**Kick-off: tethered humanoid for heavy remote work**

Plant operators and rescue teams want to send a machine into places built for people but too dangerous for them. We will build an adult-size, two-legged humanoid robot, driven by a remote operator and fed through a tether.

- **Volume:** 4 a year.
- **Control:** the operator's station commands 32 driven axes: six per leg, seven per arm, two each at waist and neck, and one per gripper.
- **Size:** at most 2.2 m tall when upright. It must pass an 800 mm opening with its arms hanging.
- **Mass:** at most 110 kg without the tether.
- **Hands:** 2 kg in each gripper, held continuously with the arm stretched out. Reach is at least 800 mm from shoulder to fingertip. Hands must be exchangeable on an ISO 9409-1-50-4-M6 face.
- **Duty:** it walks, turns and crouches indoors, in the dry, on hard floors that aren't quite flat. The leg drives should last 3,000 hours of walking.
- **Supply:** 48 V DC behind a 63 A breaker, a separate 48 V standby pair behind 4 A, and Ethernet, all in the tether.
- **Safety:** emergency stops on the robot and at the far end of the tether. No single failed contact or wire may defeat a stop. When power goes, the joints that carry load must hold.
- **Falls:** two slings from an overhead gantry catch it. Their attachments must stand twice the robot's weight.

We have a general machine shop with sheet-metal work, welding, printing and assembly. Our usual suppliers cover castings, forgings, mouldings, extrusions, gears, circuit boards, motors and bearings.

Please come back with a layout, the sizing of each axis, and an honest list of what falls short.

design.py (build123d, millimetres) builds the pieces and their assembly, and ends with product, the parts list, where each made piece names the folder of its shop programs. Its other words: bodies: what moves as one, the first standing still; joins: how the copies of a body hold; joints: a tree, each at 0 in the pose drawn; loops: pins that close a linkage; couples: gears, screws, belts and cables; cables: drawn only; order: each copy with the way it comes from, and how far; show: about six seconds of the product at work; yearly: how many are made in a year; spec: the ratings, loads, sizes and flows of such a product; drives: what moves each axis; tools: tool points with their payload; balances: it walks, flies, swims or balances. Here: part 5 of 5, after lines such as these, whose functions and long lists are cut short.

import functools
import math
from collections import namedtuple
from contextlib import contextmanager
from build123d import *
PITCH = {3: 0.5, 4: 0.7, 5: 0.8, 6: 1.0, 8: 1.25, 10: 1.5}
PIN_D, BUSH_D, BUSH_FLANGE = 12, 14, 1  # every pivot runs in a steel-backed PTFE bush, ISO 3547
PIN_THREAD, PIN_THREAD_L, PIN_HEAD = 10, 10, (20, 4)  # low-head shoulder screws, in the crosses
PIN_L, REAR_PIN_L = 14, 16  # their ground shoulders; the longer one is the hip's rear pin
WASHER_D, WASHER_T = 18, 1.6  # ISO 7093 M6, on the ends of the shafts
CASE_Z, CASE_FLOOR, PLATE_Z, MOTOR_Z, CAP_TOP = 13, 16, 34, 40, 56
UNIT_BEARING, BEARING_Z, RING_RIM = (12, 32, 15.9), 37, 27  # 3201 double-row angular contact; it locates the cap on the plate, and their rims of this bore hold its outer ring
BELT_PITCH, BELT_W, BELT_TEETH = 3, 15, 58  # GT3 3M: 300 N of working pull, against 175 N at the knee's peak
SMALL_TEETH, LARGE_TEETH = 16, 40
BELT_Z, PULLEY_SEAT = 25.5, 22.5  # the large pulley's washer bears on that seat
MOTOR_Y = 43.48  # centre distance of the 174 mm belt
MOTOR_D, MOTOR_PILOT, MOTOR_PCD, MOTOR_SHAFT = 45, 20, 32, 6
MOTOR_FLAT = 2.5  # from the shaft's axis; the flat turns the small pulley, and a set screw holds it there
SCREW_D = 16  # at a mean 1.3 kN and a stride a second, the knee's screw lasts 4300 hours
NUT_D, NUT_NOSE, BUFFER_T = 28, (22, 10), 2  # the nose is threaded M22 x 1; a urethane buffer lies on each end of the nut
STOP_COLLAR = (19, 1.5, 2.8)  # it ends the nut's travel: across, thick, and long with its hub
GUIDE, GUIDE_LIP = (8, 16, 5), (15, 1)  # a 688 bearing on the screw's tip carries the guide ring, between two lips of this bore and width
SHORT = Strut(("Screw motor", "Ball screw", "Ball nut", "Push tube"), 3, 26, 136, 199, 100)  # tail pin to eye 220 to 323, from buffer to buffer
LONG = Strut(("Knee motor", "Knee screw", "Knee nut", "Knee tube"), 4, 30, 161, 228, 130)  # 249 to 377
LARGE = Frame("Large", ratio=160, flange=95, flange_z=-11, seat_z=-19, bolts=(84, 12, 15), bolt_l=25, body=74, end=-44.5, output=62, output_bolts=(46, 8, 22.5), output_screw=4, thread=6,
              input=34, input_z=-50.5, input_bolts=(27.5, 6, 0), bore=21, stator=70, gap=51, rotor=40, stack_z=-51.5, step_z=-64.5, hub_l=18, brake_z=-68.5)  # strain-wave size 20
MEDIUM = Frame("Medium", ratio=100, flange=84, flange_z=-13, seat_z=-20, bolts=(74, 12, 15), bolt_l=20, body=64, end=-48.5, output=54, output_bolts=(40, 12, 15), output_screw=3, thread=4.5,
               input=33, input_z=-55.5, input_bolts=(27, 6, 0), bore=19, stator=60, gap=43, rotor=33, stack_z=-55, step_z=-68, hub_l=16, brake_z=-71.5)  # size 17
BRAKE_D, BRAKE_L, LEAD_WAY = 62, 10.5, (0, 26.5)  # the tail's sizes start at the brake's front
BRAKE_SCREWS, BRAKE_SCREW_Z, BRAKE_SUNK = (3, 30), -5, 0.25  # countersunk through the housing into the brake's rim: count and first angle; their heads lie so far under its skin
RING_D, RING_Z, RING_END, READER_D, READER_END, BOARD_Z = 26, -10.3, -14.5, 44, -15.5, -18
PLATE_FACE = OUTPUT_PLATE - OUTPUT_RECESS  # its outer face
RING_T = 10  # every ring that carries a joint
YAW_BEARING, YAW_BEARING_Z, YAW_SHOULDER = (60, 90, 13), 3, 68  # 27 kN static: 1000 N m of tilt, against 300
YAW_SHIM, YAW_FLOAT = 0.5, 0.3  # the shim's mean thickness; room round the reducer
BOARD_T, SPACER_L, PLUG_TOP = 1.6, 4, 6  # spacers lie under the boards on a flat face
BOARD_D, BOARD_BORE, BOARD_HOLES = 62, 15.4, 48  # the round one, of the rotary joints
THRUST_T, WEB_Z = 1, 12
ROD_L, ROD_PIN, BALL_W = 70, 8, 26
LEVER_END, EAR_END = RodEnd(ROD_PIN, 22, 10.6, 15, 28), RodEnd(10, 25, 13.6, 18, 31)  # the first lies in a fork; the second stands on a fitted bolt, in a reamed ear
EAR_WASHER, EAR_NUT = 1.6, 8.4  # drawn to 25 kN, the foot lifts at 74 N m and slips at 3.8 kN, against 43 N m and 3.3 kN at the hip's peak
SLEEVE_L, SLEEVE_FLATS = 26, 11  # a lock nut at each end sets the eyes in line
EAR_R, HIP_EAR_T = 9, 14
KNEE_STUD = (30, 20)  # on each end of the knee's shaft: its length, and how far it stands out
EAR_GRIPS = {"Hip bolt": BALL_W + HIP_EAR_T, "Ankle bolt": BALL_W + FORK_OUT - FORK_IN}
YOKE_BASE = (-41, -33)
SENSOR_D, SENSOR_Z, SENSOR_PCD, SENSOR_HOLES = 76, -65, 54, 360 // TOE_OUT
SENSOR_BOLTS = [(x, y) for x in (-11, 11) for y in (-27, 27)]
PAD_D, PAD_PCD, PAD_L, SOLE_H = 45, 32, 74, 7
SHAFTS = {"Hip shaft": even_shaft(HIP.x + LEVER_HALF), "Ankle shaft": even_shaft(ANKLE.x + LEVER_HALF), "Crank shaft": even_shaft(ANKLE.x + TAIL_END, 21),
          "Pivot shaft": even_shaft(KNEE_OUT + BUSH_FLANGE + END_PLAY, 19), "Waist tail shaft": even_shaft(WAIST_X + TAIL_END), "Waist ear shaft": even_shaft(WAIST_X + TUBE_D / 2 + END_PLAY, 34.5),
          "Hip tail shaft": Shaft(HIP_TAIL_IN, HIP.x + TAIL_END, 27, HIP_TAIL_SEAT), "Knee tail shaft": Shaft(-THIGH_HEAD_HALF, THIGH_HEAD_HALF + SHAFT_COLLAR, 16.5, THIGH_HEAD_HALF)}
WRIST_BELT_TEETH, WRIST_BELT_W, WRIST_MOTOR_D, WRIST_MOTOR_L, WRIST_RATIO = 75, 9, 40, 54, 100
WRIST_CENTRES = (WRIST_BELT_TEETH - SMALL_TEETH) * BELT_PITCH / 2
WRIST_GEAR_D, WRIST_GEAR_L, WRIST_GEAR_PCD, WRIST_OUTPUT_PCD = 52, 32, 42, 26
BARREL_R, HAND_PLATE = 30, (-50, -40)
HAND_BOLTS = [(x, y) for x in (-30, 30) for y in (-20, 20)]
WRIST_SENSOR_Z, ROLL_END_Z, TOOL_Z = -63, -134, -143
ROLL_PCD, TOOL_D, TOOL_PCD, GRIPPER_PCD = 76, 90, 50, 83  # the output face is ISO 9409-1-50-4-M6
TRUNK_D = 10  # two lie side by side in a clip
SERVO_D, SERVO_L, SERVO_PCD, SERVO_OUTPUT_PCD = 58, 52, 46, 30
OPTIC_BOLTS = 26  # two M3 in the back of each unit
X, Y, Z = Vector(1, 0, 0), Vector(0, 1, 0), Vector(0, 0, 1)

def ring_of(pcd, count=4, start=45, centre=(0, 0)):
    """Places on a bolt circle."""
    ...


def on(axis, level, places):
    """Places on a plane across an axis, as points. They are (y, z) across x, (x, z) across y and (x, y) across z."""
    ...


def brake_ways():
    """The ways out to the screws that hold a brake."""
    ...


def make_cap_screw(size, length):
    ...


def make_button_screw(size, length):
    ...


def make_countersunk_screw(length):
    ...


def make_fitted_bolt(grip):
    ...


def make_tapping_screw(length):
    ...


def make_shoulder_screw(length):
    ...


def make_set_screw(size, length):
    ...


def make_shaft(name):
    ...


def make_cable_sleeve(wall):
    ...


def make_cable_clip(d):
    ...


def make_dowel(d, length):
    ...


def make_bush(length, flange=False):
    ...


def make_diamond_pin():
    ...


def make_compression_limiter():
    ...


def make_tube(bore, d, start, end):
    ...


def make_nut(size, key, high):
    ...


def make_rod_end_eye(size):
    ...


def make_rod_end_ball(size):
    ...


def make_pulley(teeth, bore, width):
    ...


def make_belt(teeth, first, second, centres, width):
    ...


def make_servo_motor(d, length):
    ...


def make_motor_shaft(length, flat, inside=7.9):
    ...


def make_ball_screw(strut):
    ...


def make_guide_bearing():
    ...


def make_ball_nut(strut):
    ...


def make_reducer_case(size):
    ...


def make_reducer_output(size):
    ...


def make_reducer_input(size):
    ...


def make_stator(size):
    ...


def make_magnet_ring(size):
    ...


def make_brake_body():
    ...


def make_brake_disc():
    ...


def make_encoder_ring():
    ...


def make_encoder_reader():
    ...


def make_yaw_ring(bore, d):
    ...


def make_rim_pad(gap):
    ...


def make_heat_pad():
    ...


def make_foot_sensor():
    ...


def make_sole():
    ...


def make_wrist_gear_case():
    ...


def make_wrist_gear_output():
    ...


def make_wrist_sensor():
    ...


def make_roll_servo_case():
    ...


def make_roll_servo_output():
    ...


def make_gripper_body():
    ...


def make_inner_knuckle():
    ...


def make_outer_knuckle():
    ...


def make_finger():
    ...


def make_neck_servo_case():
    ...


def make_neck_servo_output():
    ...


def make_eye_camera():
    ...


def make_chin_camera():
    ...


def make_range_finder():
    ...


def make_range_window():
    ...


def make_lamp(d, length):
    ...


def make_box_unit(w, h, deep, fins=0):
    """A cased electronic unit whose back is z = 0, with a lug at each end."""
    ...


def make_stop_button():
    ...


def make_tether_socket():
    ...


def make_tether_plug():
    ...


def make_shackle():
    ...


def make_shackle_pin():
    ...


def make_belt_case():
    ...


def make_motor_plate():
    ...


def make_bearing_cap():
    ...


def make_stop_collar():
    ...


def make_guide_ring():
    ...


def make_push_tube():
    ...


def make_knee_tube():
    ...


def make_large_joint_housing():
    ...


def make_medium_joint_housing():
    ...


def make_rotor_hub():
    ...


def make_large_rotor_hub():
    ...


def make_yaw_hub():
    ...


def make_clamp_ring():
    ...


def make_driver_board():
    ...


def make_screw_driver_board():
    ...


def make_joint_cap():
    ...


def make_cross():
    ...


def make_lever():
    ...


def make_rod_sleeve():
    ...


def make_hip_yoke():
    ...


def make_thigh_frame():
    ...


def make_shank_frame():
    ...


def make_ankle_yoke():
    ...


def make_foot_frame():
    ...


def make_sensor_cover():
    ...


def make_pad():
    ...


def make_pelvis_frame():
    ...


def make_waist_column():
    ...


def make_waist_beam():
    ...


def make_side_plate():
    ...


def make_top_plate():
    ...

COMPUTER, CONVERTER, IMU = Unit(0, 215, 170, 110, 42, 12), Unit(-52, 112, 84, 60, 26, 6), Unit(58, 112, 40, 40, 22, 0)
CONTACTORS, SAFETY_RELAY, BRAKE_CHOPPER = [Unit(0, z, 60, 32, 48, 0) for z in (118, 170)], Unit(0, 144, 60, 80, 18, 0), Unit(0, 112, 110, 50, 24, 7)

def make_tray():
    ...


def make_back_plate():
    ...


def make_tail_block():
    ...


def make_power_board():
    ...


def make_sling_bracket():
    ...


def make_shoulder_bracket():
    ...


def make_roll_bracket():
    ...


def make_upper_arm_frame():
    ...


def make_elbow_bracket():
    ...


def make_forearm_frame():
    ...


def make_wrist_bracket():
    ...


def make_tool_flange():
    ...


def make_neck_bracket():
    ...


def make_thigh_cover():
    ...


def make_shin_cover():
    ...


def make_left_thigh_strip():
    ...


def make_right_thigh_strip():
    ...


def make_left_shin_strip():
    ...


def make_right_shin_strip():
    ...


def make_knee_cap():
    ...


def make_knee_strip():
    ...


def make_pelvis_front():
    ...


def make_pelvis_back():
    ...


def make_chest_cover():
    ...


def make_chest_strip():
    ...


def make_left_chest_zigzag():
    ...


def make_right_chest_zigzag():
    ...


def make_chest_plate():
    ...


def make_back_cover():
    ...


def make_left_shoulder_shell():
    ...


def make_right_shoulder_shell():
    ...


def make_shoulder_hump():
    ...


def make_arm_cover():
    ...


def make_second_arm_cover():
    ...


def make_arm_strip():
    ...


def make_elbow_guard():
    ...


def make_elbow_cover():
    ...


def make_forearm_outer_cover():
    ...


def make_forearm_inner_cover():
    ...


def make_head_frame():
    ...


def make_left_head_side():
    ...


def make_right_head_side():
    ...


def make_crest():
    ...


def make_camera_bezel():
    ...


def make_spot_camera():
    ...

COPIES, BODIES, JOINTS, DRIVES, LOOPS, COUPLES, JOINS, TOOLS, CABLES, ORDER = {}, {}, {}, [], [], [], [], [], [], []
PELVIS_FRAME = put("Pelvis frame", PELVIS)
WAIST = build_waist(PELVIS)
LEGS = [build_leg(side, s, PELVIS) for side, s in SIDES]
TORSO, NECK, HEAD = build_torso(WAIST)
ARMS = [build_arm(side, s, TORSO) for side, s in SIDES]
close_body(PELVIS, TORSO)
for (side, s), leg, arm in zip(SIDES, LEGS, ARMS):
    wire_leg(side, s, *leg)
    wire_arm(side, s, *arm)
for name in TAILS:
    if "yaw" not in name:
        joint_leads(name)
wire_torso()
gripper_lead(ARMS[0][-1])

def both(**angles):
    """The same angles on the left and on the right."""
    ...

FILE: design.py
SHOW = [
    {"move": {"waist pitch": 25, "neck pitch": 25, **both(hip_pitch=25, knee=50, ankle_pitch=25, shoulder_pitch=45, shoulder_roll=8, elbow=35, wrist_pitch=20, gripper=46)}, "seconds": 1.5},
    {"move": both(wrist_roll=80, gripper=12), "seconds": 0.7},
    {"move": {"waist pitch": 0, "neck pitch": 0, **both(hip_pitch=-10, knee=-15, ankle_pitch=-5, shoulder_roll=25, arm_twist=15, elbow=70, forearm_twist=60, wrist_pitch=-30)}, "seconds": 1.5},
    {"move": {"waist yaw": 35, "neck yaw": 45, **both(hip_roll=2, ankle_roll=-6), "left hip yaw": 20, "left hip pitch": 45, "left knee": 60, "left ankle pitch": 10}, "seconds": 1.2},
    {"move": {**both(hip_yaw=0, hip_roll=0, hip_pitch=0, knee=0, ankle_pitch=0, ankle_roll=0), **both(shoulder_pitch=80, shoulder_roll=10, elbow=15, forearm_twist=0, gripper=46)}, "seconds": 1.5},
]


# ======================================================================== pieces
def female(points, way, size, depth, pitch=None):
    return [{"male": False, "d": size, "pitch": pitch or PITCH[size], "from": list(p), "to": list(p + way * depth)} for p in points]


def male(size, start, end, pitch=None):
    return [{"male": True, "d": size, "pitch": pitch or PITCH[size], "from": [0, 0, start], "to": [0, 0, end]}]


def made(material, finish, *names, **more):
    return {name: {"folder": name.lower().replace(" ", "_"), "material": material, "finish": finish, **more} for name in names}


def bought(name, material, finish, grams, threads=None):
    return {"bought": name, "material": material, "finish": finish, "grams": grams, **({"threads": threads} if threads else {})}


def reducer(size, name, grams):
    return {
        size.name + " reducer case": bought(name, "alloy steel", "grey steel", grams[0]),
        size.name + " reducer output": bought(name, "bearing steel", "bright steel", grams[1], female(on("z", 0, ring_of(*size.output_bolts)), -Z, size.output_screw, size.thread)),
        size.name + " reducer input": bought(name, "alloy steel", "bright steel", grams[2], female(on("z", size.input_z, ring_of(*size.input_bolts)), Z, 3, 4.5)),
    }


def strut_parts(strut, motor, rating, grams):
    motor_piece, screw_piece, nut_piece, _ = strut.pieces
    screw = f"ball screw and nut {SCREW_D} x {strut.lead}, thread {strut.thread - CAP_TOP} long, {rating}, ends machined, nut with wipers and M22 x 1 nose"
    tip = Z * (strut.thread + STOP_COLLAR[2] + GUIDE[2] - 0.3)
    return {
        motor_piece: bought(motor, "steel", "black paint", grams[0], MOTOR_THREADS),
        motor_piece + " shaft": bought(motor, "steel", "bright steel", 6),
        screw_piece: bought(screw, "bearing steel", "bright steel", grams[1], female([Z * (PULLEY_SEAT + 0.5)], Z, 6, 10) + female([tip], -Z, 5, 18)),
        nut_piece: bought(screw, "bearing steel", "grey steel", grams[2], male(NUT_NOSE[0], 0, NUT_NOSE[1], 1)),
    }


def shaft_part(shaft):
    long, ends = shaft.end - shaft.start, female([Z * shaft.end], -Z, 6, 12)
    if shaft.collar:
        return bought(f"hardened ground shaft 12 f7 x {long:g}, with collar 18 and set screw flat, one end tapped M6", "bearing steel", "bright steel", round(0.88 * long), ends)
    return bought(f"hardened ground shaft 12 f7 x {long:g}, with set screw flat, both ends tapped M6", "bearing steel", "bright steel", round(0.88 * long - 5), ends + female([Z * shaft.start], Z, 6, 12))


STRONG, PLAIN = "aluminium 7075-T6", "aluminium 6061-T6"
BRIGHT, DARK, BLACK, ORANGE = "aluminium", "#33322f paint", "#161616 plastic", "#f2740c plastic"
MOTOR_THREADS = female(on("z", 0, ring_of(MOTOR_PCD, 3, 90)), Z, 3, 7)
BRAKE_THREADS = [thread for out in brake_ways() for thread in female([out * (BRAKE_D / 2 - 0.02) + Z * BRAKE_SCREW_Z], -out, 3, 7)]
PULLEY_THREAD = female([Y * 6], -Y, 3, 6 - MOTOR_FLAT)
OPTIC_THREADS, LAMP_THREAD = female(on("z", 0, ring_of(OPTIC_BOLTS, 2, 90)), Z, 3, 7), female([Vector()], Z, 3, 7)
SCREW_MOTOR = "brushless servo motor 45 x 100, 48 V 9 A 400 W, 0.45 N m rated, 1.5 N m peak, with battery-free multi-turn absolute encoder and spring brake"
KNEE_MOTOR = "brushless servo motor 45 x 130, 48 V 13 A 570 W, 0.65 N m rated, 2 N m peak, with battery-free multi-turn absolute encoder and spring brake"
WRIST_MOTOR = "brushless servo motor 40 x 54, 48 V 60 W, 0.15 N m rated, 0.45 N m peak, with driver, safe torque off, multi-turn absolute encoder and separately fed spring brake"
JOINT_MOTOR = "frameless servo motor kit, stator 60 with a 10 stack, 48 V 5.5 A, 0.5 N m rated, 1.4 N m peak"
LARGE_MOTOR = "frameless servo motor kit, stator 70 with a 10 stack, 48 V 7.2 A, 0.75 N m rated, 2.1 N m peak"
BRAKE = "spring brake 62 x 11, D bore 20, rim tapped 3 x M3, 48 V 6 W, 1.2 N m"
ENCODER = "hollow-shaft encoder kit 44, bore 20, battery-free multi-turn absolute, 17 bit and 16 bit of turns, 3.3 V"
YAW_RING = "crossed roller bearing 60 x 90 x 13, sealed, 18 kN, 27 kN static"
ROD_END, LARGE_ROD_END = [f"high-angle rod end M8 male, {size.bore} mm bore, 26 wide, 42 degrees" for size in (LEVER_END, EAR_END)]
WRIST_REDUCER = "strain wave reducer, high-torque gearhead 14, 100 to 1, 10 N m, 36 N m peak"
ROLL_SERVO = "servo actuator 66 x 71, 48 V 60 W, 5 N m rated, 11 N m peak, safe torque off, with separately fed spring-applied pawl brake on its side, 3 W, that holds 5 N m, ISO 9409-1-50-4-M6"
GRIPPER = "two-finger servo gripper, 80 mm, 100 N: servo motor 48 V 24 W with driver, safe torque off and self-locking worm gearbox"
NECK_SERVO = "hollow servo actuator 58 x 52, 48 V 30 W, 4 N m rated, 8 N m peak, safe torque off, with separately fed hollow spring brake 34 x 16 on its back, 3 W, that holds 4 N m"
RANGE_FINDER = "infrared range finder 24 V 3 W"

PIECES = {
    **made(STRONG, BRIGHT, "Belt case", "Motor plate", "Bearing cap", "Lever", "Hip yoke", "Thigh frame", "Shank frame", "Ankle yoke", "Waist column", "Waist beam", "Tail block", "Sling bracket"),
    **made(STRONG, BRIGHT, "Shoulder bracket", "Roll bracket", "Upper arm frame", "Elbow bracket", "Forearm frame", "Wrist bracket", "Rotor hub", "Large rotor hub", "Large joint housing", "Medium joint housing", "Yaw hub", "Clamp ring"),
    **made(STRONG, DARK, "Foot frame", "Pelvis frame", "Neck bracket", "Tool flange"),

    **made(PLAIN, DARK, "Side plate", "Top plate", "Tray", "Back plate"),
    **made(PLAIN, "#f0500c paint", "Chest plate"),
    **made(PLAIN, "#e8720a paint", "Pad", threads=female([-Z * PAD_L], Z, 10, 18)),
    **made(STRONG, BRIGHT, "Push tube", "Knee tube", threads=female([Vector()], Z, NUT_NOSE[0], NUT_NOSE[1] + 1.5, 1)),
    **made("alloy steel 42CrMo4", "zinc steel", "Cross"),
    **made("alloy steel 42CrMo4", "zinc steel", "Rod sleeve", threads=female([-Z * SLEEVE_L / 2], Z, ROD_PIN, SLEEVE_L)),
    **made("alloy steel 42CrMo4", "bright steel", "Stop collar"),
    **made("acetal (POM)", "white plastic", "Guide ring"),
    **made("FR4", "green plastic", "Driver board", "Screw driver board", "Power board"),
    **made("PA12", BLACK, "Joint cap", "Thigh cover", "Shin cover", "Knee cap", "Chest cover", "Back cover", "Left shoulder shell", "Right shoulder shell", "Shoulder hump", "Arm cover", "Second arm cover"),
    **made("PA12", BLACK, "Elbow guard", "Elbow cover", "Forearm outer cover", "Forearm inner cover", "Head frame", "Left head side", "Right head side", "Crest"),
    **made("PA12", "#2e2d2b plastic", "Pelvis front", "Pelvis back", "Sensor cover"),
    **made("PA12", ORANGE, "Left thigh strip", "Right thigh strip", "Left shin strip", "Right shin strip", "Knee strip", "Arm strip", "Chest strip", "Left chest zigzag", "Right chest zigzag"),
    **made("PA12", "#f0500c plastic", "Camera bezel"),
    **{name: {"bought": "ISO4762 " + name.split()[-1]} for name in COPIES if name.startswith("Cap screw")},
    **{name: {"bought": "ISO7380 " + name.split()[-1], "finish": "blackened steel" if name.endswith("M4x12") else "stainless steel"} for name in COPIES if name.startswith("Button screw")},
    **{name: {"bought": "TAPPING " + name.split()[-1], "finish": "stainless steel"} for name in COPIES if name.startswith("Tapping screw")},
    **{f"Dowel {d}x{n}": bought(f"hardened ground pin {d} {fit} x {n}, steel", "bearing steel", "bright steel", round(0.006 * d * d * n)) for d, fit, n in ((PIN_D, "f7", 36), (ROD_PIN, "m6", 36))},
    **{f"Shoulder screw {n}": bought(f"low-head shoulder screw 12 f7 x {n}, M10, 12.9", "alloy steel", "bright steel", 15 + round(0.9 * n), male(PIN_THREAD, -n, -n - PIN_THREAD_L)) for n in (PIN_L, REAR_PIN_L)},
    **{name: shaft_part(size) for name, size in SHAFTS.items()},
    **{name: bought(f"low-head fitted bolt M10, 12.9, ground shank 10 x {grip:g}", "alloy steel", "bright steel", round(16 + 0.6 * grip), male(EAR_END.bore, -grip, -grip - EAR_WASHER - EAR_NUT - 3))
       for name, grip in EAR_GRIPS.items()},
    "Ear washer": bought("hardened small washer ISO7092 M10, 18 x 1.6", "steel", "zinc steel", 2.1),
    "Ear nut": {"bought": "ISO4032 M10"},  # class 12
    "Yaw shim": bought("precision shim ring 60 x 68, steel, picked from 0.2 to 0.8 in steps of 0.01", "steel", "bright steel", 3),
    "Rear buffer": bought("urethane buffer washer 17 x 26 x 2, 90 Shore A", "TPU", "black rubber", 0.7),
    "Front buffer": bought("urethane buffer washer 16.5 x 20.5 x 2, 90 Shore A", "TPU", "black rubber", 0.3),
    "Thrust washer": bought("PTFE-faced thrust washer 12 x 24 x 1", "steel", "tin-plated steel", 2.6),
    "Guide bearing": bought("sealed ball bearing 688 2RS, 8 x 16 x 5", "bearing steel", "bright steel", 4),
    "Joint heat pad": bought("thermal gap pad 45 x 10 x 9, cut to shape, 6 W/mK, insulating, one face self-adhesive", "silicone", "#9aa0a6 rubber", 6),
    "Yaw heat pad": bought("thermal gap pad 45 x 10 x 5, cut to shape, 6 W/mK, insulating, one face self-adhesive", "silicone", "#9aa0a6 rubber", 3.5),
    "Heat pad": bought("thermal gap pad 54 x 18 x 5, 6 W/mK, insulating, one face self-adhesive", "silicone", "#9aa0a6 rubber", 14),
    "Shaft washer": bought("large washer ISO7093 M6, 18 x 1.6", "steel", "zinc steel", 2.8),
    "Set screw M3x3": {"bought": "ISO4026 M3x3"},
    "Set screw M4x5": {"bought": "ISO4026 M4x5"},
    "Knee stud": {"bought": "ISO4026 M6x30"},
    "Knee stud nut": {"bought": "ISO4032 M6"},
    "Countersunk screw M3x8": {"bought": "ISO10642 M3x8"},
    **{name: bought(f"rubber grommet sleeve for a 16 mm hole, bore 12, for a wall of {wall}", "rubber", "black rubber", 0.1 * wall) for name, wall in (("Cable sleeve", PLATE_FACE), ("Long cable sleeve", RING_T))},
    **{f"Cable clip {d}": bought(f"nylon P-clip {d} mm, 10 wide, M4, black", "PA6", "black plastic", round(0.08 * d, 1)) for d in (TRUNK_D, 2 * TRUNK_D)},
    **{f"Flanged bush {n}": bought(f"flanged composite bush 12 x 14 x {n}, flange 20", "steel", "tin-plated steel", 4) for n in (9, 12)},
    "Bush 15": bought("PTFE-lined plain bush ISO 3547, 12 / 14, 15 long", "steel", "tin-plated steel", 4.6),
    "Lock nut": {"bought": "ISO4035 M8"},
    "Diamond pin": bought("hardened diamond locating pin 6 x 12, shank m6, head 5.98", "bearing steel", "bright steel", 2.2),
    "Compression limiter": bought("flanged compression limiter for M4, knurled, 4.5 x 7 x 10, flange 10 x 1", "steel", "zinc steel", 2.2),
    "Spacer": bought("spacer sleeve 3.2 x 6 x 4", "aluminium", "aluminium", 0.3),
    "Rod end": bought(ROD_END, "alloy steel", "bright steel", 22, male(ROD_PIN, -17, -33)),
    "Rod end ball": bought(ROD_END, "bearing steel", "bright steel", 34),
    "Large rod end": bought(LARGE_ROD_END, "alloy steel", "bright steel", 26, male(ROD_PIN, -17, -33)),
    "Large rod end ball": bought(LARGE_ROD_END, "bearing steel", "bright steel", 52),
    **strut_parts(SHORT, SCREW_MOTOR, "9 kN, 19 kN static", (820, 240, 95)),
    **strut_parts(LONG, KNEE_MOTOR, "9.5 kN, 19 kN static", (1080, 280, 108)),
    "Screw bearing outer ring": bought("double-row angular contact bearing 3201 2RS, 12 x 32 x 15.9", "bearing steel", "bright steel", 41),
    "Screw bearing inner ring": bought("double-row angular contact bearing 3201 2RS, 12 x 32 x 15.9", "bearing steel", "bright steel", 17),
    "Large pulley": bought("timing pulley GT3 3M, 40 teeth, for a 15 belt, D bore 12", "aluminium", "aluminium", 39),
    "Small pulley": bought("timing pulley GT3 3M, 16 teeth, for a 15 belt, D bore 6, tapped M3 for a set screw", "aluminium", "aluminium", 8, PULLEY_THREAD),
    "Wrist pulley": bought("timing pulley HTD 3M, 16 teeth, for a 9 belt, D bore 6, tapped M3 for a set screw", "aluminium", "aluminium", 6, PULLEY_THREAD),
    "Screw belt": bought("timing belt GT3 174-3MGT-15", "rubber", "black rubber", 7),
    "Wrist belt": bought("timing belt HTD 225-3M-9", "rubber", "black rubber", 6),
    **reducer(LARGE, "strain wave reducer, high-torque hollow unit 20, 160 to 1, 52 N m at 2000 rpm, 64 N m average, 120 N m peak", (938, 276, 120)),
    **reducer(MEDIUM, "strain wave reducer, high-torque hollow unit 17, 100 to 1, 31 N m, 70 N m peak", (680, 200, 120)),
    "Yaw bearing outer ring": bought(YAW_RING, "bearing steel", "bright steel", 173),
    "Yaw bearing inner ring": bought(YAW_RING, "bearing steel", "bright steel", 127),
    "Joint stator": bought(JOINT_MOTOR, "electrical steel", "copper", 138),
    "Joint rotor": bought(JOINT_MOTOR, "steel", "grey steel", 54),
    "Large joint stator": bought(LARGE_MOTOR, "electrical steel", "copper", 192),
    "Large joint rotor": bought(LARGE_MOTOR, "steel", "grey steel", 72),
    "Brake body": bought(BRAKE, "steel", "blackened steel", 150, female(on("z", -BRAKE_L, ring_of(BOARD_HOLES, 2, 0)), Z, 3, 9) + BRAKE_THREADS),
    "Brake disc": bought(BRAKE, "steel", "grey steel", 28),
    "Encoder ring": bought(ENCODER, "steel", "blackened steel", 7, female([Vector(0, RING_D / 2, (RING_Z + RING_END) / 2)], -Y, 3, 3)),
    "Encoder reader": bought(ENCODER, "PA6", "black plastic", 9),
    "Foot sensor": bought("six-axis force sensor 76 x 24, 4 kN, 48 V 2 W", "aluminium", "aluminium", 380, female(on("z", YOKE_BASE[0], SENSOR_BOLTS), -Z, 5, 9) + female(on("z", SENSOR_Z, ring_of(SENSOR_PCD, SENSOR_HOLES, 90)), Z, 5, 9)),
    "Sole": bought("urethane foot 56 x 7 on a steel disc, stud M10 x 12", "steel", "black rubber", 45, male(10, 0, 12)),
    "Wrist motor": bought(WRIST_MOTOR, "steel", "black paint", 320, MOTOR_THREADS),
    "Wrist motor shaft": bought(WRIST_MOTOR, "steel", "bright steel", 6),
    "Wrist reducer case": bought(WRIST_REDUCER, "alloy steel", "grey steel", 250, female(on("z", 0, ring_of(WRIST_GEAR_PCD)), Z, 4, 8)),
    "Wrist reducer output": bought(WRIST_REDUCER, "bearing steel", "bright steel", 95, female(on("z", WRIST_GEAR_L + 2, ring_of(WRIST_OUTPUT_PCD)), -Z, 4, 8)),
    "Wrist reducer input": bought(WRIST_REDUCER, "alloy steel", "bright steel", 8),
    "Wrist sensor": bought("six-axis force sensor 88 x 13, 500 N, 48 V 2 W", "aluminium", "black paint", 190, female(on("z", HAND_PLATE[0], HAND_BOLTS), -Z, 4, 8) + female(on("z", WRIST_SENSOR_Z, ring_of(ROLL_PCD)), Z, 4, 8)),
    "Roll servo": bought(ROLL_SERVO, "aluminium", "black paint", 490),
    "Roll servo output": bought(ROLL_SERVO, "steel", "blackened steel", 110, female(on("z", ROLL_END_Z, ring_of(TOOL_PCD)), Z, 6, 10)),
    "Gripper body": bought(GRIPPER, "aluminium", "black paint", 660),
    "Gripper knuckle": bought(GRIPPER, "aluminium", "black paint", 30),
    "Gripper link": bought(GRIPPER, "aluminium", "black paint", 20),
    "Gripper finger": bought(GRIPPER, "aluminium", "aluminium", 50),
    "Neck servo": bought(NECK_SERVO, "aluminium", "aluminium", 360, female(on("z", 0, ring_of(SERVO_PCD)), Z, 4, 8)),
    "Neck servo output": bought(NECK_SERVO, "steel", "bright steel", 70, female(on("z", SERVO_L, ring_of(SERVO_OUTPUT_PCD)), -Z, 4, 8)),
    "Eye camera": bought("camera 24 V 3 W with wide-angle lens", "aluminium", "black paint", 160, OPTIC_THREADS),
    "Chin camera": bought("close-range camera 24 V 3 W", "aluminium", "black paint", 110, OPTIC_THREADS),
    "Upper camera": bought("zoom camera 24 V 3 W", "aluminium", "black paint", 130, LAMP_THREAD),
    "Lamp": bought("LED work lamp 22 mm, 24 V 2 W", "aluminium", "#3a3a3a paint", 18, LAMP_THREAD),
    "Range finder": bought(RANGE_FINDER, "aluminium", "black paint", 90, OPTIC_THREADS),
    "Range finder window": bought(RANGE_FINDER, "acrylic", "#6a0c10 plastic", 3),
    "Computer": bought("fanless control computer 24 V 45 W with six CAN FD ports, four camera inputs and Ethernet", "aluminium", "grey paint", 1100),
    "Converter": bought("DC converter 48 V to 24 V, 150 W", "aluminium", "aluminium", 300),
    "Inertial sensor": bought("inertial measuring unit 24 V 1 W", "aluminium", "orange paint", 55),
    "Brake chopper": bought("brake chopper, on at 54 V, with 1 ohm resistor: 300 W, 2.9 kW for 2 s", "aluminium", "aluminium", 280),
    "Contactor": bought("DC contactor 48 V 100 A with switched precharge, second pole 10 A and mirror contact, coil 24 V 2 W", "PA6", "black plastic", 300),
    "Safety relay": bought("two-channel safety relay 24 V 2 W, PL e, with cross-short test, feedback loop, monitored start and signal output", "PA6", "yellow plastic", 130),
    "Stop button": bought("emergency stop button 22 mm, two NC contacts", "PA6", "red plastic", 60, male(22, 0, -18, 1.5)),
    "Stop button nut": bought("panel nut M22 x 1.5", "PA6", "black plastic", 3, female([Vector()], -Z, 22, 5, 1.5)),
    "Tether socket": bought("flanged circular socket, 2 x 80 A on 3.6 mm contacts for 10 mm2, 8 x 5 A and Ethernet", "aluminium", "black paint", 90, male(32, 26, 10, 1.5)),
    "Tether plug": bought("circular cable plug with cord grip, 2 x 80 A on 3.6 mm contacts for 10 mm2, 8 x 5 A and Ethernet", "aluminium", "black paint", 110, female([Z * 12], Z, 32, 14, 1.5)),
    "Shackle": bought("dee shackle 6 mm, 500 kg", "stainless steel", "bright steel", 35, female([-X * 13], X, 8, 6.5)),
    "Shackle pin": bought("dee shackle 6 mm, 500 kg", "stainless steel", "bright steel", 15, male(8, -6.5, -13)),
}


def placed(name, piece):
    return [place * piece for place in COPIES[name]]


if __name__ == "__main__":
    assembly = Compound(children=[
        *placed("Belt case", make_belt_case()),  # Belt case
        *placed("Motor plate", make_motor_plate()),  # Motor plate
        *placed("Bearing cap", make_bearing_cap()),  # Bearing cap
        *placed("Lever", make_lever()),  # Lever
        *placed("Hip yoke", make_hip_yoke()),  # Hip yoke
        *placed("Thigh frame", make_thigh_frame()),  # Thigh frame
        *placed("Shank frame", make_shank_frame()),  # Shank frame
        *placed("Ankle yoke", make_ankle_yoke()),  # Ankle yoke
        *placed("Waist column", make_waist_column()),  # Waist column
        *placed("Waist beam", make_waist_beam()),  # Waist beam
        *placed("Tail block", make_tail_block()),  # Tail block
        *placed("Sling bracket", make_sling_bracket()),  # Sling bracket
        *placed("Shoulder bracket", make_shoulder_bracket()),  # Shoulder bracket
        *placed("Roll bracket", make_roll_bracket()),  # Roll bracket
        *placed("Upper arm frame", make_upper_arm_frame()),  # Upper arm frame
        *placed("Elbow bracket", make_elbow_bracket()),  # Elbow bracket
        *placed("Forearm frame", make_forearm_frame()),  # Forearm frame
        *placed("Wrist bracket", make_wrist_bracket()),  # Wrist bracket
        *placed("Rotor hub", make_rotor_hub()),  # Rotor hub
        *placed("Large rotor hub", make_large_rotor_hub()),  # Large rotor hub
        *placed("Yaw hub", make_yaw_hub()),  # Yaw hub
        *placed("Clamp ring", make_clamp_ring()),  # Clamp ring
        *placed("Large joint housing", make_large_joint_housing()),  # Large joint housing
        *placed("Medium joint housing", make_medium_joint_housing()),  # Medium joint housing
        *placed("Foot frame", make_foot_frame()),  # Foot frame
        *placed("Pelvis frame", make_pelvis_frame()),  # Pelvis frame
        *placed("Neck bracket", make_neck_bracket()),  # Neck bracket
        *placed("Tool flange", make_tool_flange()),  # Tool flange
        *placed("Side plate", make_side_plate()),  # Side plate
        *placed("Top plate", make_top_plate()),  # Top plate
        *placed("Tray", make_tray()),  # Tray
        *placed("Back plate", make_back_plate()),  # Back plate
        *placed("Chest plate", make_chest_plate()),  # Chest plate
        *placed("Pad", make_pad()),  # Pad
        *placed("Sensor cover", make_sensor_cover()),  # Sensor cover
        *placed("Push tube", make_push_tube()),  # Push tube
        *placed("Knee tube", make_knee_tube()),  # Knee tube
        *placed("Cross", make_cross()),  # Cross
        *placed("Rod sleeve", make_rod_sleeve()),  # Rod sleeve
        *placed("Stop collar", make_stop_collar()),  # Stop collar
        *placed("Guide ring", make_guide_ring()),  # Guide ring
        *placed("Driver board", make_driver_board()),  # Driver board
        *placed("Screw driver board", make_screw_driver_board()),  # Screw driver board
        *placed("Power board", make_power_board()),  # Power board
        *placed("Joint cap", make_joint_cap()),  # Joint cap
        *placed("Thigh cover", make_thigh_cover()),  # Thigh cover
        *placed("Shin cover", make_shin_cover()),  # Shin cover
        *placed("Knee cap", make_knee_cap()),  # Knee cap
        *placed("Chest cover", make_chest_cover()),  # Chest cover
        *placed("Back cover", make_back_cover()),  # Back cover
        *placed("Left shoulder shell", make_left_shoulder_shell()),  # Left shoulder shell
        *placed("Right shoulder shell", make_right_shoulder_shell()),  # Right shoulder shell
        *placed("Shoulder hump", make_shoulder_hump()),  # Shoulder hump
        *placed("Arm cover", make_arm_cover()),  # Arm cover
        *placed("Second arm cover", make_second_arm_cover()),  # Second arm cover
        *placed("Elbow guard", make_elbow_guard()),  # Elbow guard
        *placed("Elbow cover", make_elbow_cover()),  # Elbow cover
        *placed("Forearm outer cover", make_forearm_outer_cover()),  # Forearm outer cover
        *placed("Forearm inner cover", make_forearm_inner_cover()),  # Forearm inner cover
        *placed("Head frame", make_head_frame()),  # Head frame
        *placed("Left head side", make_left_head_side()),  # Left head side
        *placed("Right head side", make_right_head_side()),  # Right head side
        *placed("Crest", make_crest()),  # Crest
        *placed("Pelvis front", make_pelvis_front()),  # Pelvis front
        *placed("Pelvis back", make_pelvis_back()),  # Pelvis back
        *placed("Left thigh strip", make_left_thigh_strip()),  # Left thigh strip
        *placed("Right thigh strip", make_right_thigh_strip()),  # Right thigh strip
        *placed("Left shin strip", make_left_shin_strip()),  # Left shin strip
        *placed("Right shin strip", make_right_shin_strip()),  # Right shin strip
        *placed("Knee strip", make_knee_strip()),  # Knee strip
        *placed("Arm strip", make_arm_strip()),  # Arm strip
        *placed("Chest strip", make_chest_strip()),  # Chest strip
        *placed("Left chest zigzag", make_left_chest_zigzag()),  # Left chest zigzag
        *placed("Right chest zigzag", make_right_chest_zigzag()),  # Right chest zigzag
        *placed("Camera bezel", make_camera_bezel()),  # Camera bezel
        *placed("Cap screw M3x10", make_cap_screw(3, 10)),  # Cap screw M3x10
        *placed("Cap screw M3x12", make_cap_screw(3, 12)),  # Cap screw M3x12
        *placed("Cap screw M3x16", make_cap_screw(3, 16)),  # Cap screw M3x16
        *placed("Cap screw M3x18", make_cap_screw(3, 18)),  # Cap screw M3x18
        *placed("Cap screw M3x20", make_cap_screw(3, 20)),  # Cap screw M3x20
        *placed("Cap screw M3x25", make_cap_screw(3, 25)),  # Cap screw M3x25
        *placed("Cap screw M4x8", make_cap_screw(4, 8)),  # Cap screw M4x8
        *placed("Cap screw M4x10", make_cap_screw(4, 10)),  # Cap screw M4x10
        *placed("Cap screw M4x12", make_cap_screw(4, 12)),  # Cap screw M4x12
        *placed("Cap screw M4x16", make_cap_screw(4, 16)),  # Cap screw M4x16
        *placed("Cap screw M4x30", make_cap_screw(4, 30)),  # Cap screw M4x30
        *placed("Cap screw M5x10", make_cap_screw(5, 10)),  # Cap screw M5x10
        *placed("Cap screw M5x16", make_cap_screw(5, 16)),  # Cap screw M5x16
        *placed("Cap screw M6x12", make_cap_screw(6, 12)),  # Cap screw M6x12
        *placed("Cap screw M6x16", make_cap_screw(6, 16)),  # Cap screw M6x16
        *placed("Cap screw M6x20", make_cap_screw(6, 20)),  # Cap screw M6x20
        *placed("Cap screw M6x65", make_cap_screw(6, 65)),  # Cap screw M6x65
        *placed("Cap screw M8x25", make_cap_screw(8, 25)),  # Cap screw M8x25
        *placed("Hip bolt", make_fitted_bolt(EAR_GRIPS["Hip bolt"])),  # Hip bolt
        *placed("Ankle bolt", make_fitted_bolt(EAR_GRIPS["Ankle bolt"])),  # Ankle bolt
        *placed("Ear washer", make_tube(10.5, 2 * EAR_R, 0, EAR_WASHER)),  # Ear washer
        *placed("Ear nut", make_nut(EAR_END.bore, 16, EAR_NUT)),  # Ear nut
        *placed("Countersunk screw M3x8", make_countersunk_screw(8)),  # Countersunk screw M3x8
        *placed("Button screw M3x8", make_button_screw(3, 8)),  # Button screw M3x8
        *placed("Button screw M3x10", make_button_screw(3, 10)),  # Button screw M3x10
        *placed("Button screw M3x12", make_button_screw(3, 12)),  # Button screw M3x12
        *placed("Button screw M4x8", make_button_screw(4, 8)),  # Button screw M4x8
        *placed("Button screw M4x10", make_button_screw(4, 10)),  # Button screw M4x10
        *placed("Button screw M4x12", make_button_screw(4, 12)),  # Button screw M4x12
        *placed("Button screw M4x16", make_button_screw(4, 16)),  # Button screw M4x16
        *placed("Button screw M4x20", make_button_screw(4, 20)),  # Button screw M4x20
        *placed("Button screw M4x30", make_button_screw(4, 30)),  # Button screw M4x30
        *placed("Button screw M5x16", make_button_screw(5, 16)),  # Button screw M5x16
        *placed("Button screw M6x10", make_button_screw(6, 10)),  # Button screw M6x10
        *placed("Tapping screw 2.9x13", make_tapping_screw(13)),  # Tapping screw 2.9x13
        *placed("Dowel 12x36", make_dowel(12, 36)),  # Dowel 12x36
        *placed("Dowel 8x36", make_dowel(8, 36)),  # Dowel 8x36
        *placed("Diamond pin", make_diamond_pin()),  # Diamond pin
        *placed("Shoulder screw 14", make_shoulder_screw(PIN_L)),  # Shoulder screw 14
        *placed("Shoulder screw 16", make_shoulder_screw(REAR_PIN_L)),  # Shoulder screw 16
        *placed("Hip shaft", make_shaft("Hip shaft")),  # Hip shaft
        *placed("Ankle shaft", make_shaft("Ankle shaft")),  # Ankle shaft
        *placed("Crank shaft", make_shaft("Crank shaft")),  # Crank shaft
        *placed("Pivot shaft", make_shaft("Pivot shaft")),  # Pivot shaft
        *placed("Hip tail shaft", make_shaft("Hip tail shaft")),  # Hip tail shaft
        *placed("Waist tail shaft", make_shaft("Waist tail shaft")),  # Waist tail shaft
        *placed("Waist ear shaft", make_shaft("Waist ear shaft")),  # Waist ear shaft
        *placed("Knee tail shaft", make_shaft("Knee tail shaft")),  # Knee tail shaft
        *placed("Thrust washer", make_tube(PIN_D + 0.25, 2 * PIN_D, 0, THRUST_T)),  # Thrust washer
        *placed("Shaft washer", make_tube(6.4, WASHER_D, 0, WASHER_T)),  # Shaft washer
        *placed("Set screw M3x3", make_set_screw(3, 3)),  # Set screw M3x3
        *placed("Set screw M4x5", make_set_screw(4, 5)),  # Set screw M4x5
        *placed("Knee stud", make_set_screw(6, KNEE_STUD[0])),  # Knee stud
        *placed("Knee stud nut", make_nut(6, 10, 5.2)),  # Knee stud nut
        *placed("Cable sleeve", make_cable_sleeve(PLATE_FACE)),  # Cable sleeve
        *placed("Long cable sleeve", make_cable_sleeve(RING_T)),  # Long cable sleeve
        *placed("Cable clip 10", make_cable_clip(TRUNK_D)),  # Cable clip 10
        *placed("Cable clip 20", make_cable_clip(2 * TRUNK_D)),  # Cable clip 20
        *placed("Flanged bush 9", make_bush(9, flange=True)),  # Flanged bush 9
        *placed("Flanged bush 12", make_bush(12, flange=True)),  # Flanged bush 12
        *placed("Bush 15", make_bush(15)),  # Bush 15
        *placed("Lock nut", make_nut(ROD_PIN, 13, 4)),  # Lock nut
        *placed("Spacer", make_tube(3.2, 6, -SPACER_L, 0)),  # Spacer
        *placed("Compression limiter", make_compression_limiter()),  # Compression limiter
        *placed("Joint heat pad", make_rim_pad(-BOARD_Z - BRAKE_L)),  # Joint heat pad
        *placed("Yaw heat pad", make_rim_pad(SPACER_L)),  # Yaw heat pad
        *placed("Heat pad", make_heat_pad()),  # Heat pad
        *placed("Rod end", make_rod_end_eye(LEVER_END)),  # Rod end
        *placed("Rod end ball", make_rod_end_ball(LEVER_END)),  # Rod end ball
        *placed("Large rod end", make_rod_end_eye(EAR_END)),  # Large rod end
        *placed("Large rod end ball", make_rod_end_ball(EAR_END)),  # Large rod end ball
        *placed("Screw motor", make_servo_motor(MOTOR_D, SHORT.motor)),  # Screw motor
        *placed("Knee motor", make_servo_motor(MOTOR_D, LONG.motor)),  # Knee motor
        *placed("Screw motor shaft", make_motor_shaft(23, 18.5)),  # Screw motor shaft
        *placed("Knee motor shaft", make_motor_shaft(23, 18.5)),  # Knee motor shaft
        *placed("Screw bearing outer ring", make_tube(19.1, UNIT_BEARING[1], BEARING_Z, BEARING_Z + UNIT_BEARING[2])),  # Screw bearing outer ring
        *placed("Screw bearing inner ring", make_tube(UNIT_BEARING[0], 19, BEARING_Z, BEARING_Z + UNIT_BEARING[2])),  # Screw bearing inner ring
        *placed("Ball screw", make_ball_screw(SHORT)),  # Ball screw
        *placed("Knee screw", make_ball_screw(LONG)),  # Knee screw
        *placed("Guide bearing", make_guide_bearing()),  # Guide bearing
        *placed("Ball nut", make_ball_nut(SHORT)),  # Ball nut
        *placed("Knee nut", make_ball_nut(LONG)),  # Knee nut
        *placed("Rear buffer", make_tube(17, 26, 0, BUFFER_T)),  # Rear buffer
        *placed("Front buffer", make_tube(16.5, 20.5, 0, BUFFER_T)),  # Front buffer
        *placed("Large pulley", make_pulley(LARGE_TEETH, UNIT_BEARING[0], BELT_W + 1)),  # Large pulley
        *placed("Small pulley", make_pulley(SMALL_TEETH, MOTOR_SHAFT, BELT_W + 1)),  # Small pulley
        *placed("Wrist pulley", make_pulley(SMALL_TEETH, MOTOR_SHAFT, WRIST_BELT_W + 2)),  # Wrist pulley
        *placed("Screw belt", make_belt(BELT_TEETH, LARGE_TEETH, SMALL_TEETH, MOTOR_Y, BELT_W)),  # Screw belt
        *placed("Wrist belt", make_belt(WRIST_BELT_TEETH, SMALL_TEETH, SMALL_TEETH, WRIST_CENTRES, WRIST_BELT_W)),  # Wrist belt
        *placed("Large reducer case", make_reducer_case(LARGE)),  # Large reducer case
        *placed("Large reducer output", make_reducer_output(LARGE)),  # Large reducer output
        *placed("Large reducer input", make_reducer_input(LARGE)),  # Large reducer input
        *placed("Medium reducer case", make_reducer_case(MEDIUM)),  # Medium reducer case
        *placed("Medium reducer output", make_reducer_output(MEDIUM)),  # Medium reducer output
        *placed("Medium reducer input", make_reducer_input(MEDIUM)),  # Medium reducer input
        *placed("Yaw bearing outer ring", make_yaw_ring(74.3, YAW_BEARING[1])),  # Yaw bearing outer ring
        *placed("Yaw bearing inner ring", make_yaw_ring(YAW_BEARING[0], 74.1)),  # Yaw bearing inner ring
        *placed("Yaw shim", make_tube(YAW_BEARING[0] + 0.1, YAW_SHOULDER, 0, YAW_SHIM)),  # Yaw shim
        *placed("Joint stator", make_stator(MEDIUM)),  # Joint stator
        *placed("Large joint stator", make_stator(LARGE)),  # Large joint stator
        *placed("Joint rotor", make_magnet_ring(MEDIUM)),  # Joint rotor
        *placed("Large joint rotor", make_magnet_ring(LARGE)),  # Large joint rotor
        *placed("Brake body", make_brake_body()),  # Brake body
        *placed("Brake disc", make_brake_disc()),  # Brake disc
        *placed("Encoder ring", make_encoder_ring()),  # Encoder ring
        *placed("Encoder reader", make_encoder_reader()),  # Encoder reader
        *placed("Foot sensor", make_foot_sensor()),  # Foot sensor
        *placed("Sole", make_sole()),  # Sole
        *placed("Wrist motor", make_servo_motor(WRIST_MOTOR_D, WRIST_MOTOR_L)),  # Wrist motor
        *placed("Wrist motor shaft", make_motor_shaft(22, 13.5)),  # Wrist motor shaft
        *placed("Wrist reducer case", make_wrist_gear_case()),  # Wrist reducer case
        *placed("Wrist reducer output", make_wrist_gear_output()),  # Wrist reducer output
        *placed("Wrist reducer input", make_motor_shaft(22, 13.5, 17.9)),  # Wrist reducer input
        *placed("Wrist sensor", make_wrist_sensor()),  # Wrist sensor
        *placed("Roll servo", make_roll_servo_case()),  # Roll servo
        *placed("Roll servo output", make_roll_servo_output()),  # Roll servo output
        *placed("Gripper body", make_gripper_body()),  # Gripper body
        *placed("Gripper knuckle", make_inner_knuckle()),  # Gripper knuckle
        *placed("Gripper link", make_outer_knuckle()),  # Gripper link
        *placed("Gripper finger", make_finger()),  # Gripper finger
        *placed("Neck servo", make_neck_servo_case()),  # Neck servo
        *placed("Neck servo output", make_neck_servo_output()),  # Neck servo output
        *placed("Eye camera", make_eye_camera()),  # Eye camera
        *placed("Chin camera", make_chin_camera()),  # Chin camera
        *placed("Upper camera", make_spot_camera()),  # Upper camera
        *placed("Lamp", make_lamp(22, 22)),  # Lamp
        *placed("Range finder", make_range_finder()),  # Range finder
        *placed("Range finder window", make_range_window()),  # Range finder window
        *placed("Computer", make_box_unit(*COMPUTER[2:])),  # Computer
        *placed("Converter", make_box_unit(*CONVERTER[2:])),  # Converter
        *placed("Inertial sensor", make_box_unit(*IMU[2:])),  # Inertial sensor
        *placed("Brake chopper", make_box_unit(*BRAKE_CHOPPER[2:])),  # Brake chopper
        *placed("Contactor", make_box_unit(*CONTACTORS[0][2:])),  # Contactor
        *placed("Safety relay", make_box_unit(*SAFETY_RELAY[2:])),  # Safety relay
        *placed("Stop button", make_stop_button()),  # Stop button
        *placed("Stop button nut", make_tube(22, 30, -5, 0)),  # Stop button nut
        *placed("Tether socket", make_tether_socket()),  # Tether socket
        *placed("Tether plug", make_tether_plug()),  # Tether plug
        *placed("Shackle", make_shackle()),  # Shackle
        *placed("Shackle pin", make_shackle_pin()),  # Shackle pin
    ])

product = {
    "name": "Heavy-work humanoid robot",
    "yearly": 4,
    "pieces": PIECES,
    "bodies": BODIES,
    "joins": JOINS,
    "joints": list(JOINTS.values()),
    "loops": LOOPS,
    "couples": COUPLES,
    "drives": DRIVES,
    "tools": TOOLS,
    "balances": True,

    # Rails. The supply at the tether's far end has a 63 A breaker for the bus and a 4 A one for the standby cores.
    #   48 V bus, 60 A: tether > socket > two contactors in series > M5 terminals of the power board, on 10 mm2. Every drive hangs on it, through one of these fused branches:
    #     30 A on XT60 plugs and 4 mm2: each hip (2 motors), each knee with its ankle (3), the waist (2) and the brake chopper (1 ohm, in pulses).
    #     15 A on XT30 plugs and 1.5 mm2: the pelvis (3 yaw joints), each shoulder pitch, and each arm from shoulder roll to gripper. 3 A: the neck.
    #     Peak torque comes at low speed, where a driver draws far less than its phase current; the controller holds each branch to its fuse, and to twice that for 0.1 s.
    #   48 V safe rail, 4.7 A: bus > 7.5 A fuse > second poles of both contactors in series > a 1 A fuse and a core in the signal lead of each branch.
    #     It alone feeds every brake (0.13 A each, and 0.06 A at wrist roll and neck), every driver's gate supply, and the safe-torque-off inputs of the bought servos; no bulk capacitor and no bridge lies on it.
    #   48 V standby, 4 A: two small cores of the tether, which pass the contactors by > fuse on the power board > converter. No drive hangs on it.
    #   24 V, 6 A: converter > power board > one fuse each for the computer (3 A), the head (2 A) and the safety relay (1 A).
    #   Six CAN FD lines, one for each limb, the body and the neck: a pair runs with each branch from driver to driver, and a jumper on the last one ends it.
    # What hangs on them:
    #   10 screw motors (9 A, 26 A peak) and 2 knee motors (13 A, 30 A peak), with brake and encoder: one screw driver board each, on thigh, shank or back plate, and an orange motor lead.
    #   13 frameless motors (5.5 or 7.2 A, 15 A peak), with brake and encoder ring: one driver board each, in the joint's tail or on the back of the pelvis.
    #   Wrist motors, roll servos, grippers and wrist force sensors: their own drivers, at the end of the arm's branch. Foot sensors: the end of the knee's branch.
    #   Neck servos: their own drivers; the neck's branch. Cameras, lamps and range finder: the head trunk. Inertial sensor: its lead to the computer.
    #   The encoders are absolute over all their turns, so the pose is known at power-up.
    #   Stop: two channels, each through one contact of the button and one of the remote stop (four cores of the tether), go to the safety relay, which tests them for shorts and drives each contactor's coil.
    #   Either contactor opens both bus and safe rail, so the gates go dead and the brakes close within 100 ms, even while the motors feed the bus.
    #   The relay starts again only through the mirror contacts of both and the operator's start button (two more cores); the computer reads its signal output.
    #   Stop button, remote stop, relay, contactors, head, computer, standby and the converter's two leads each have a socket of their own kind on the power board.
    "cables": CABLES,
    "order": ORDER,
    "show": SHOW,
    "spec": {"grams": 90000, "volts": 48},
}
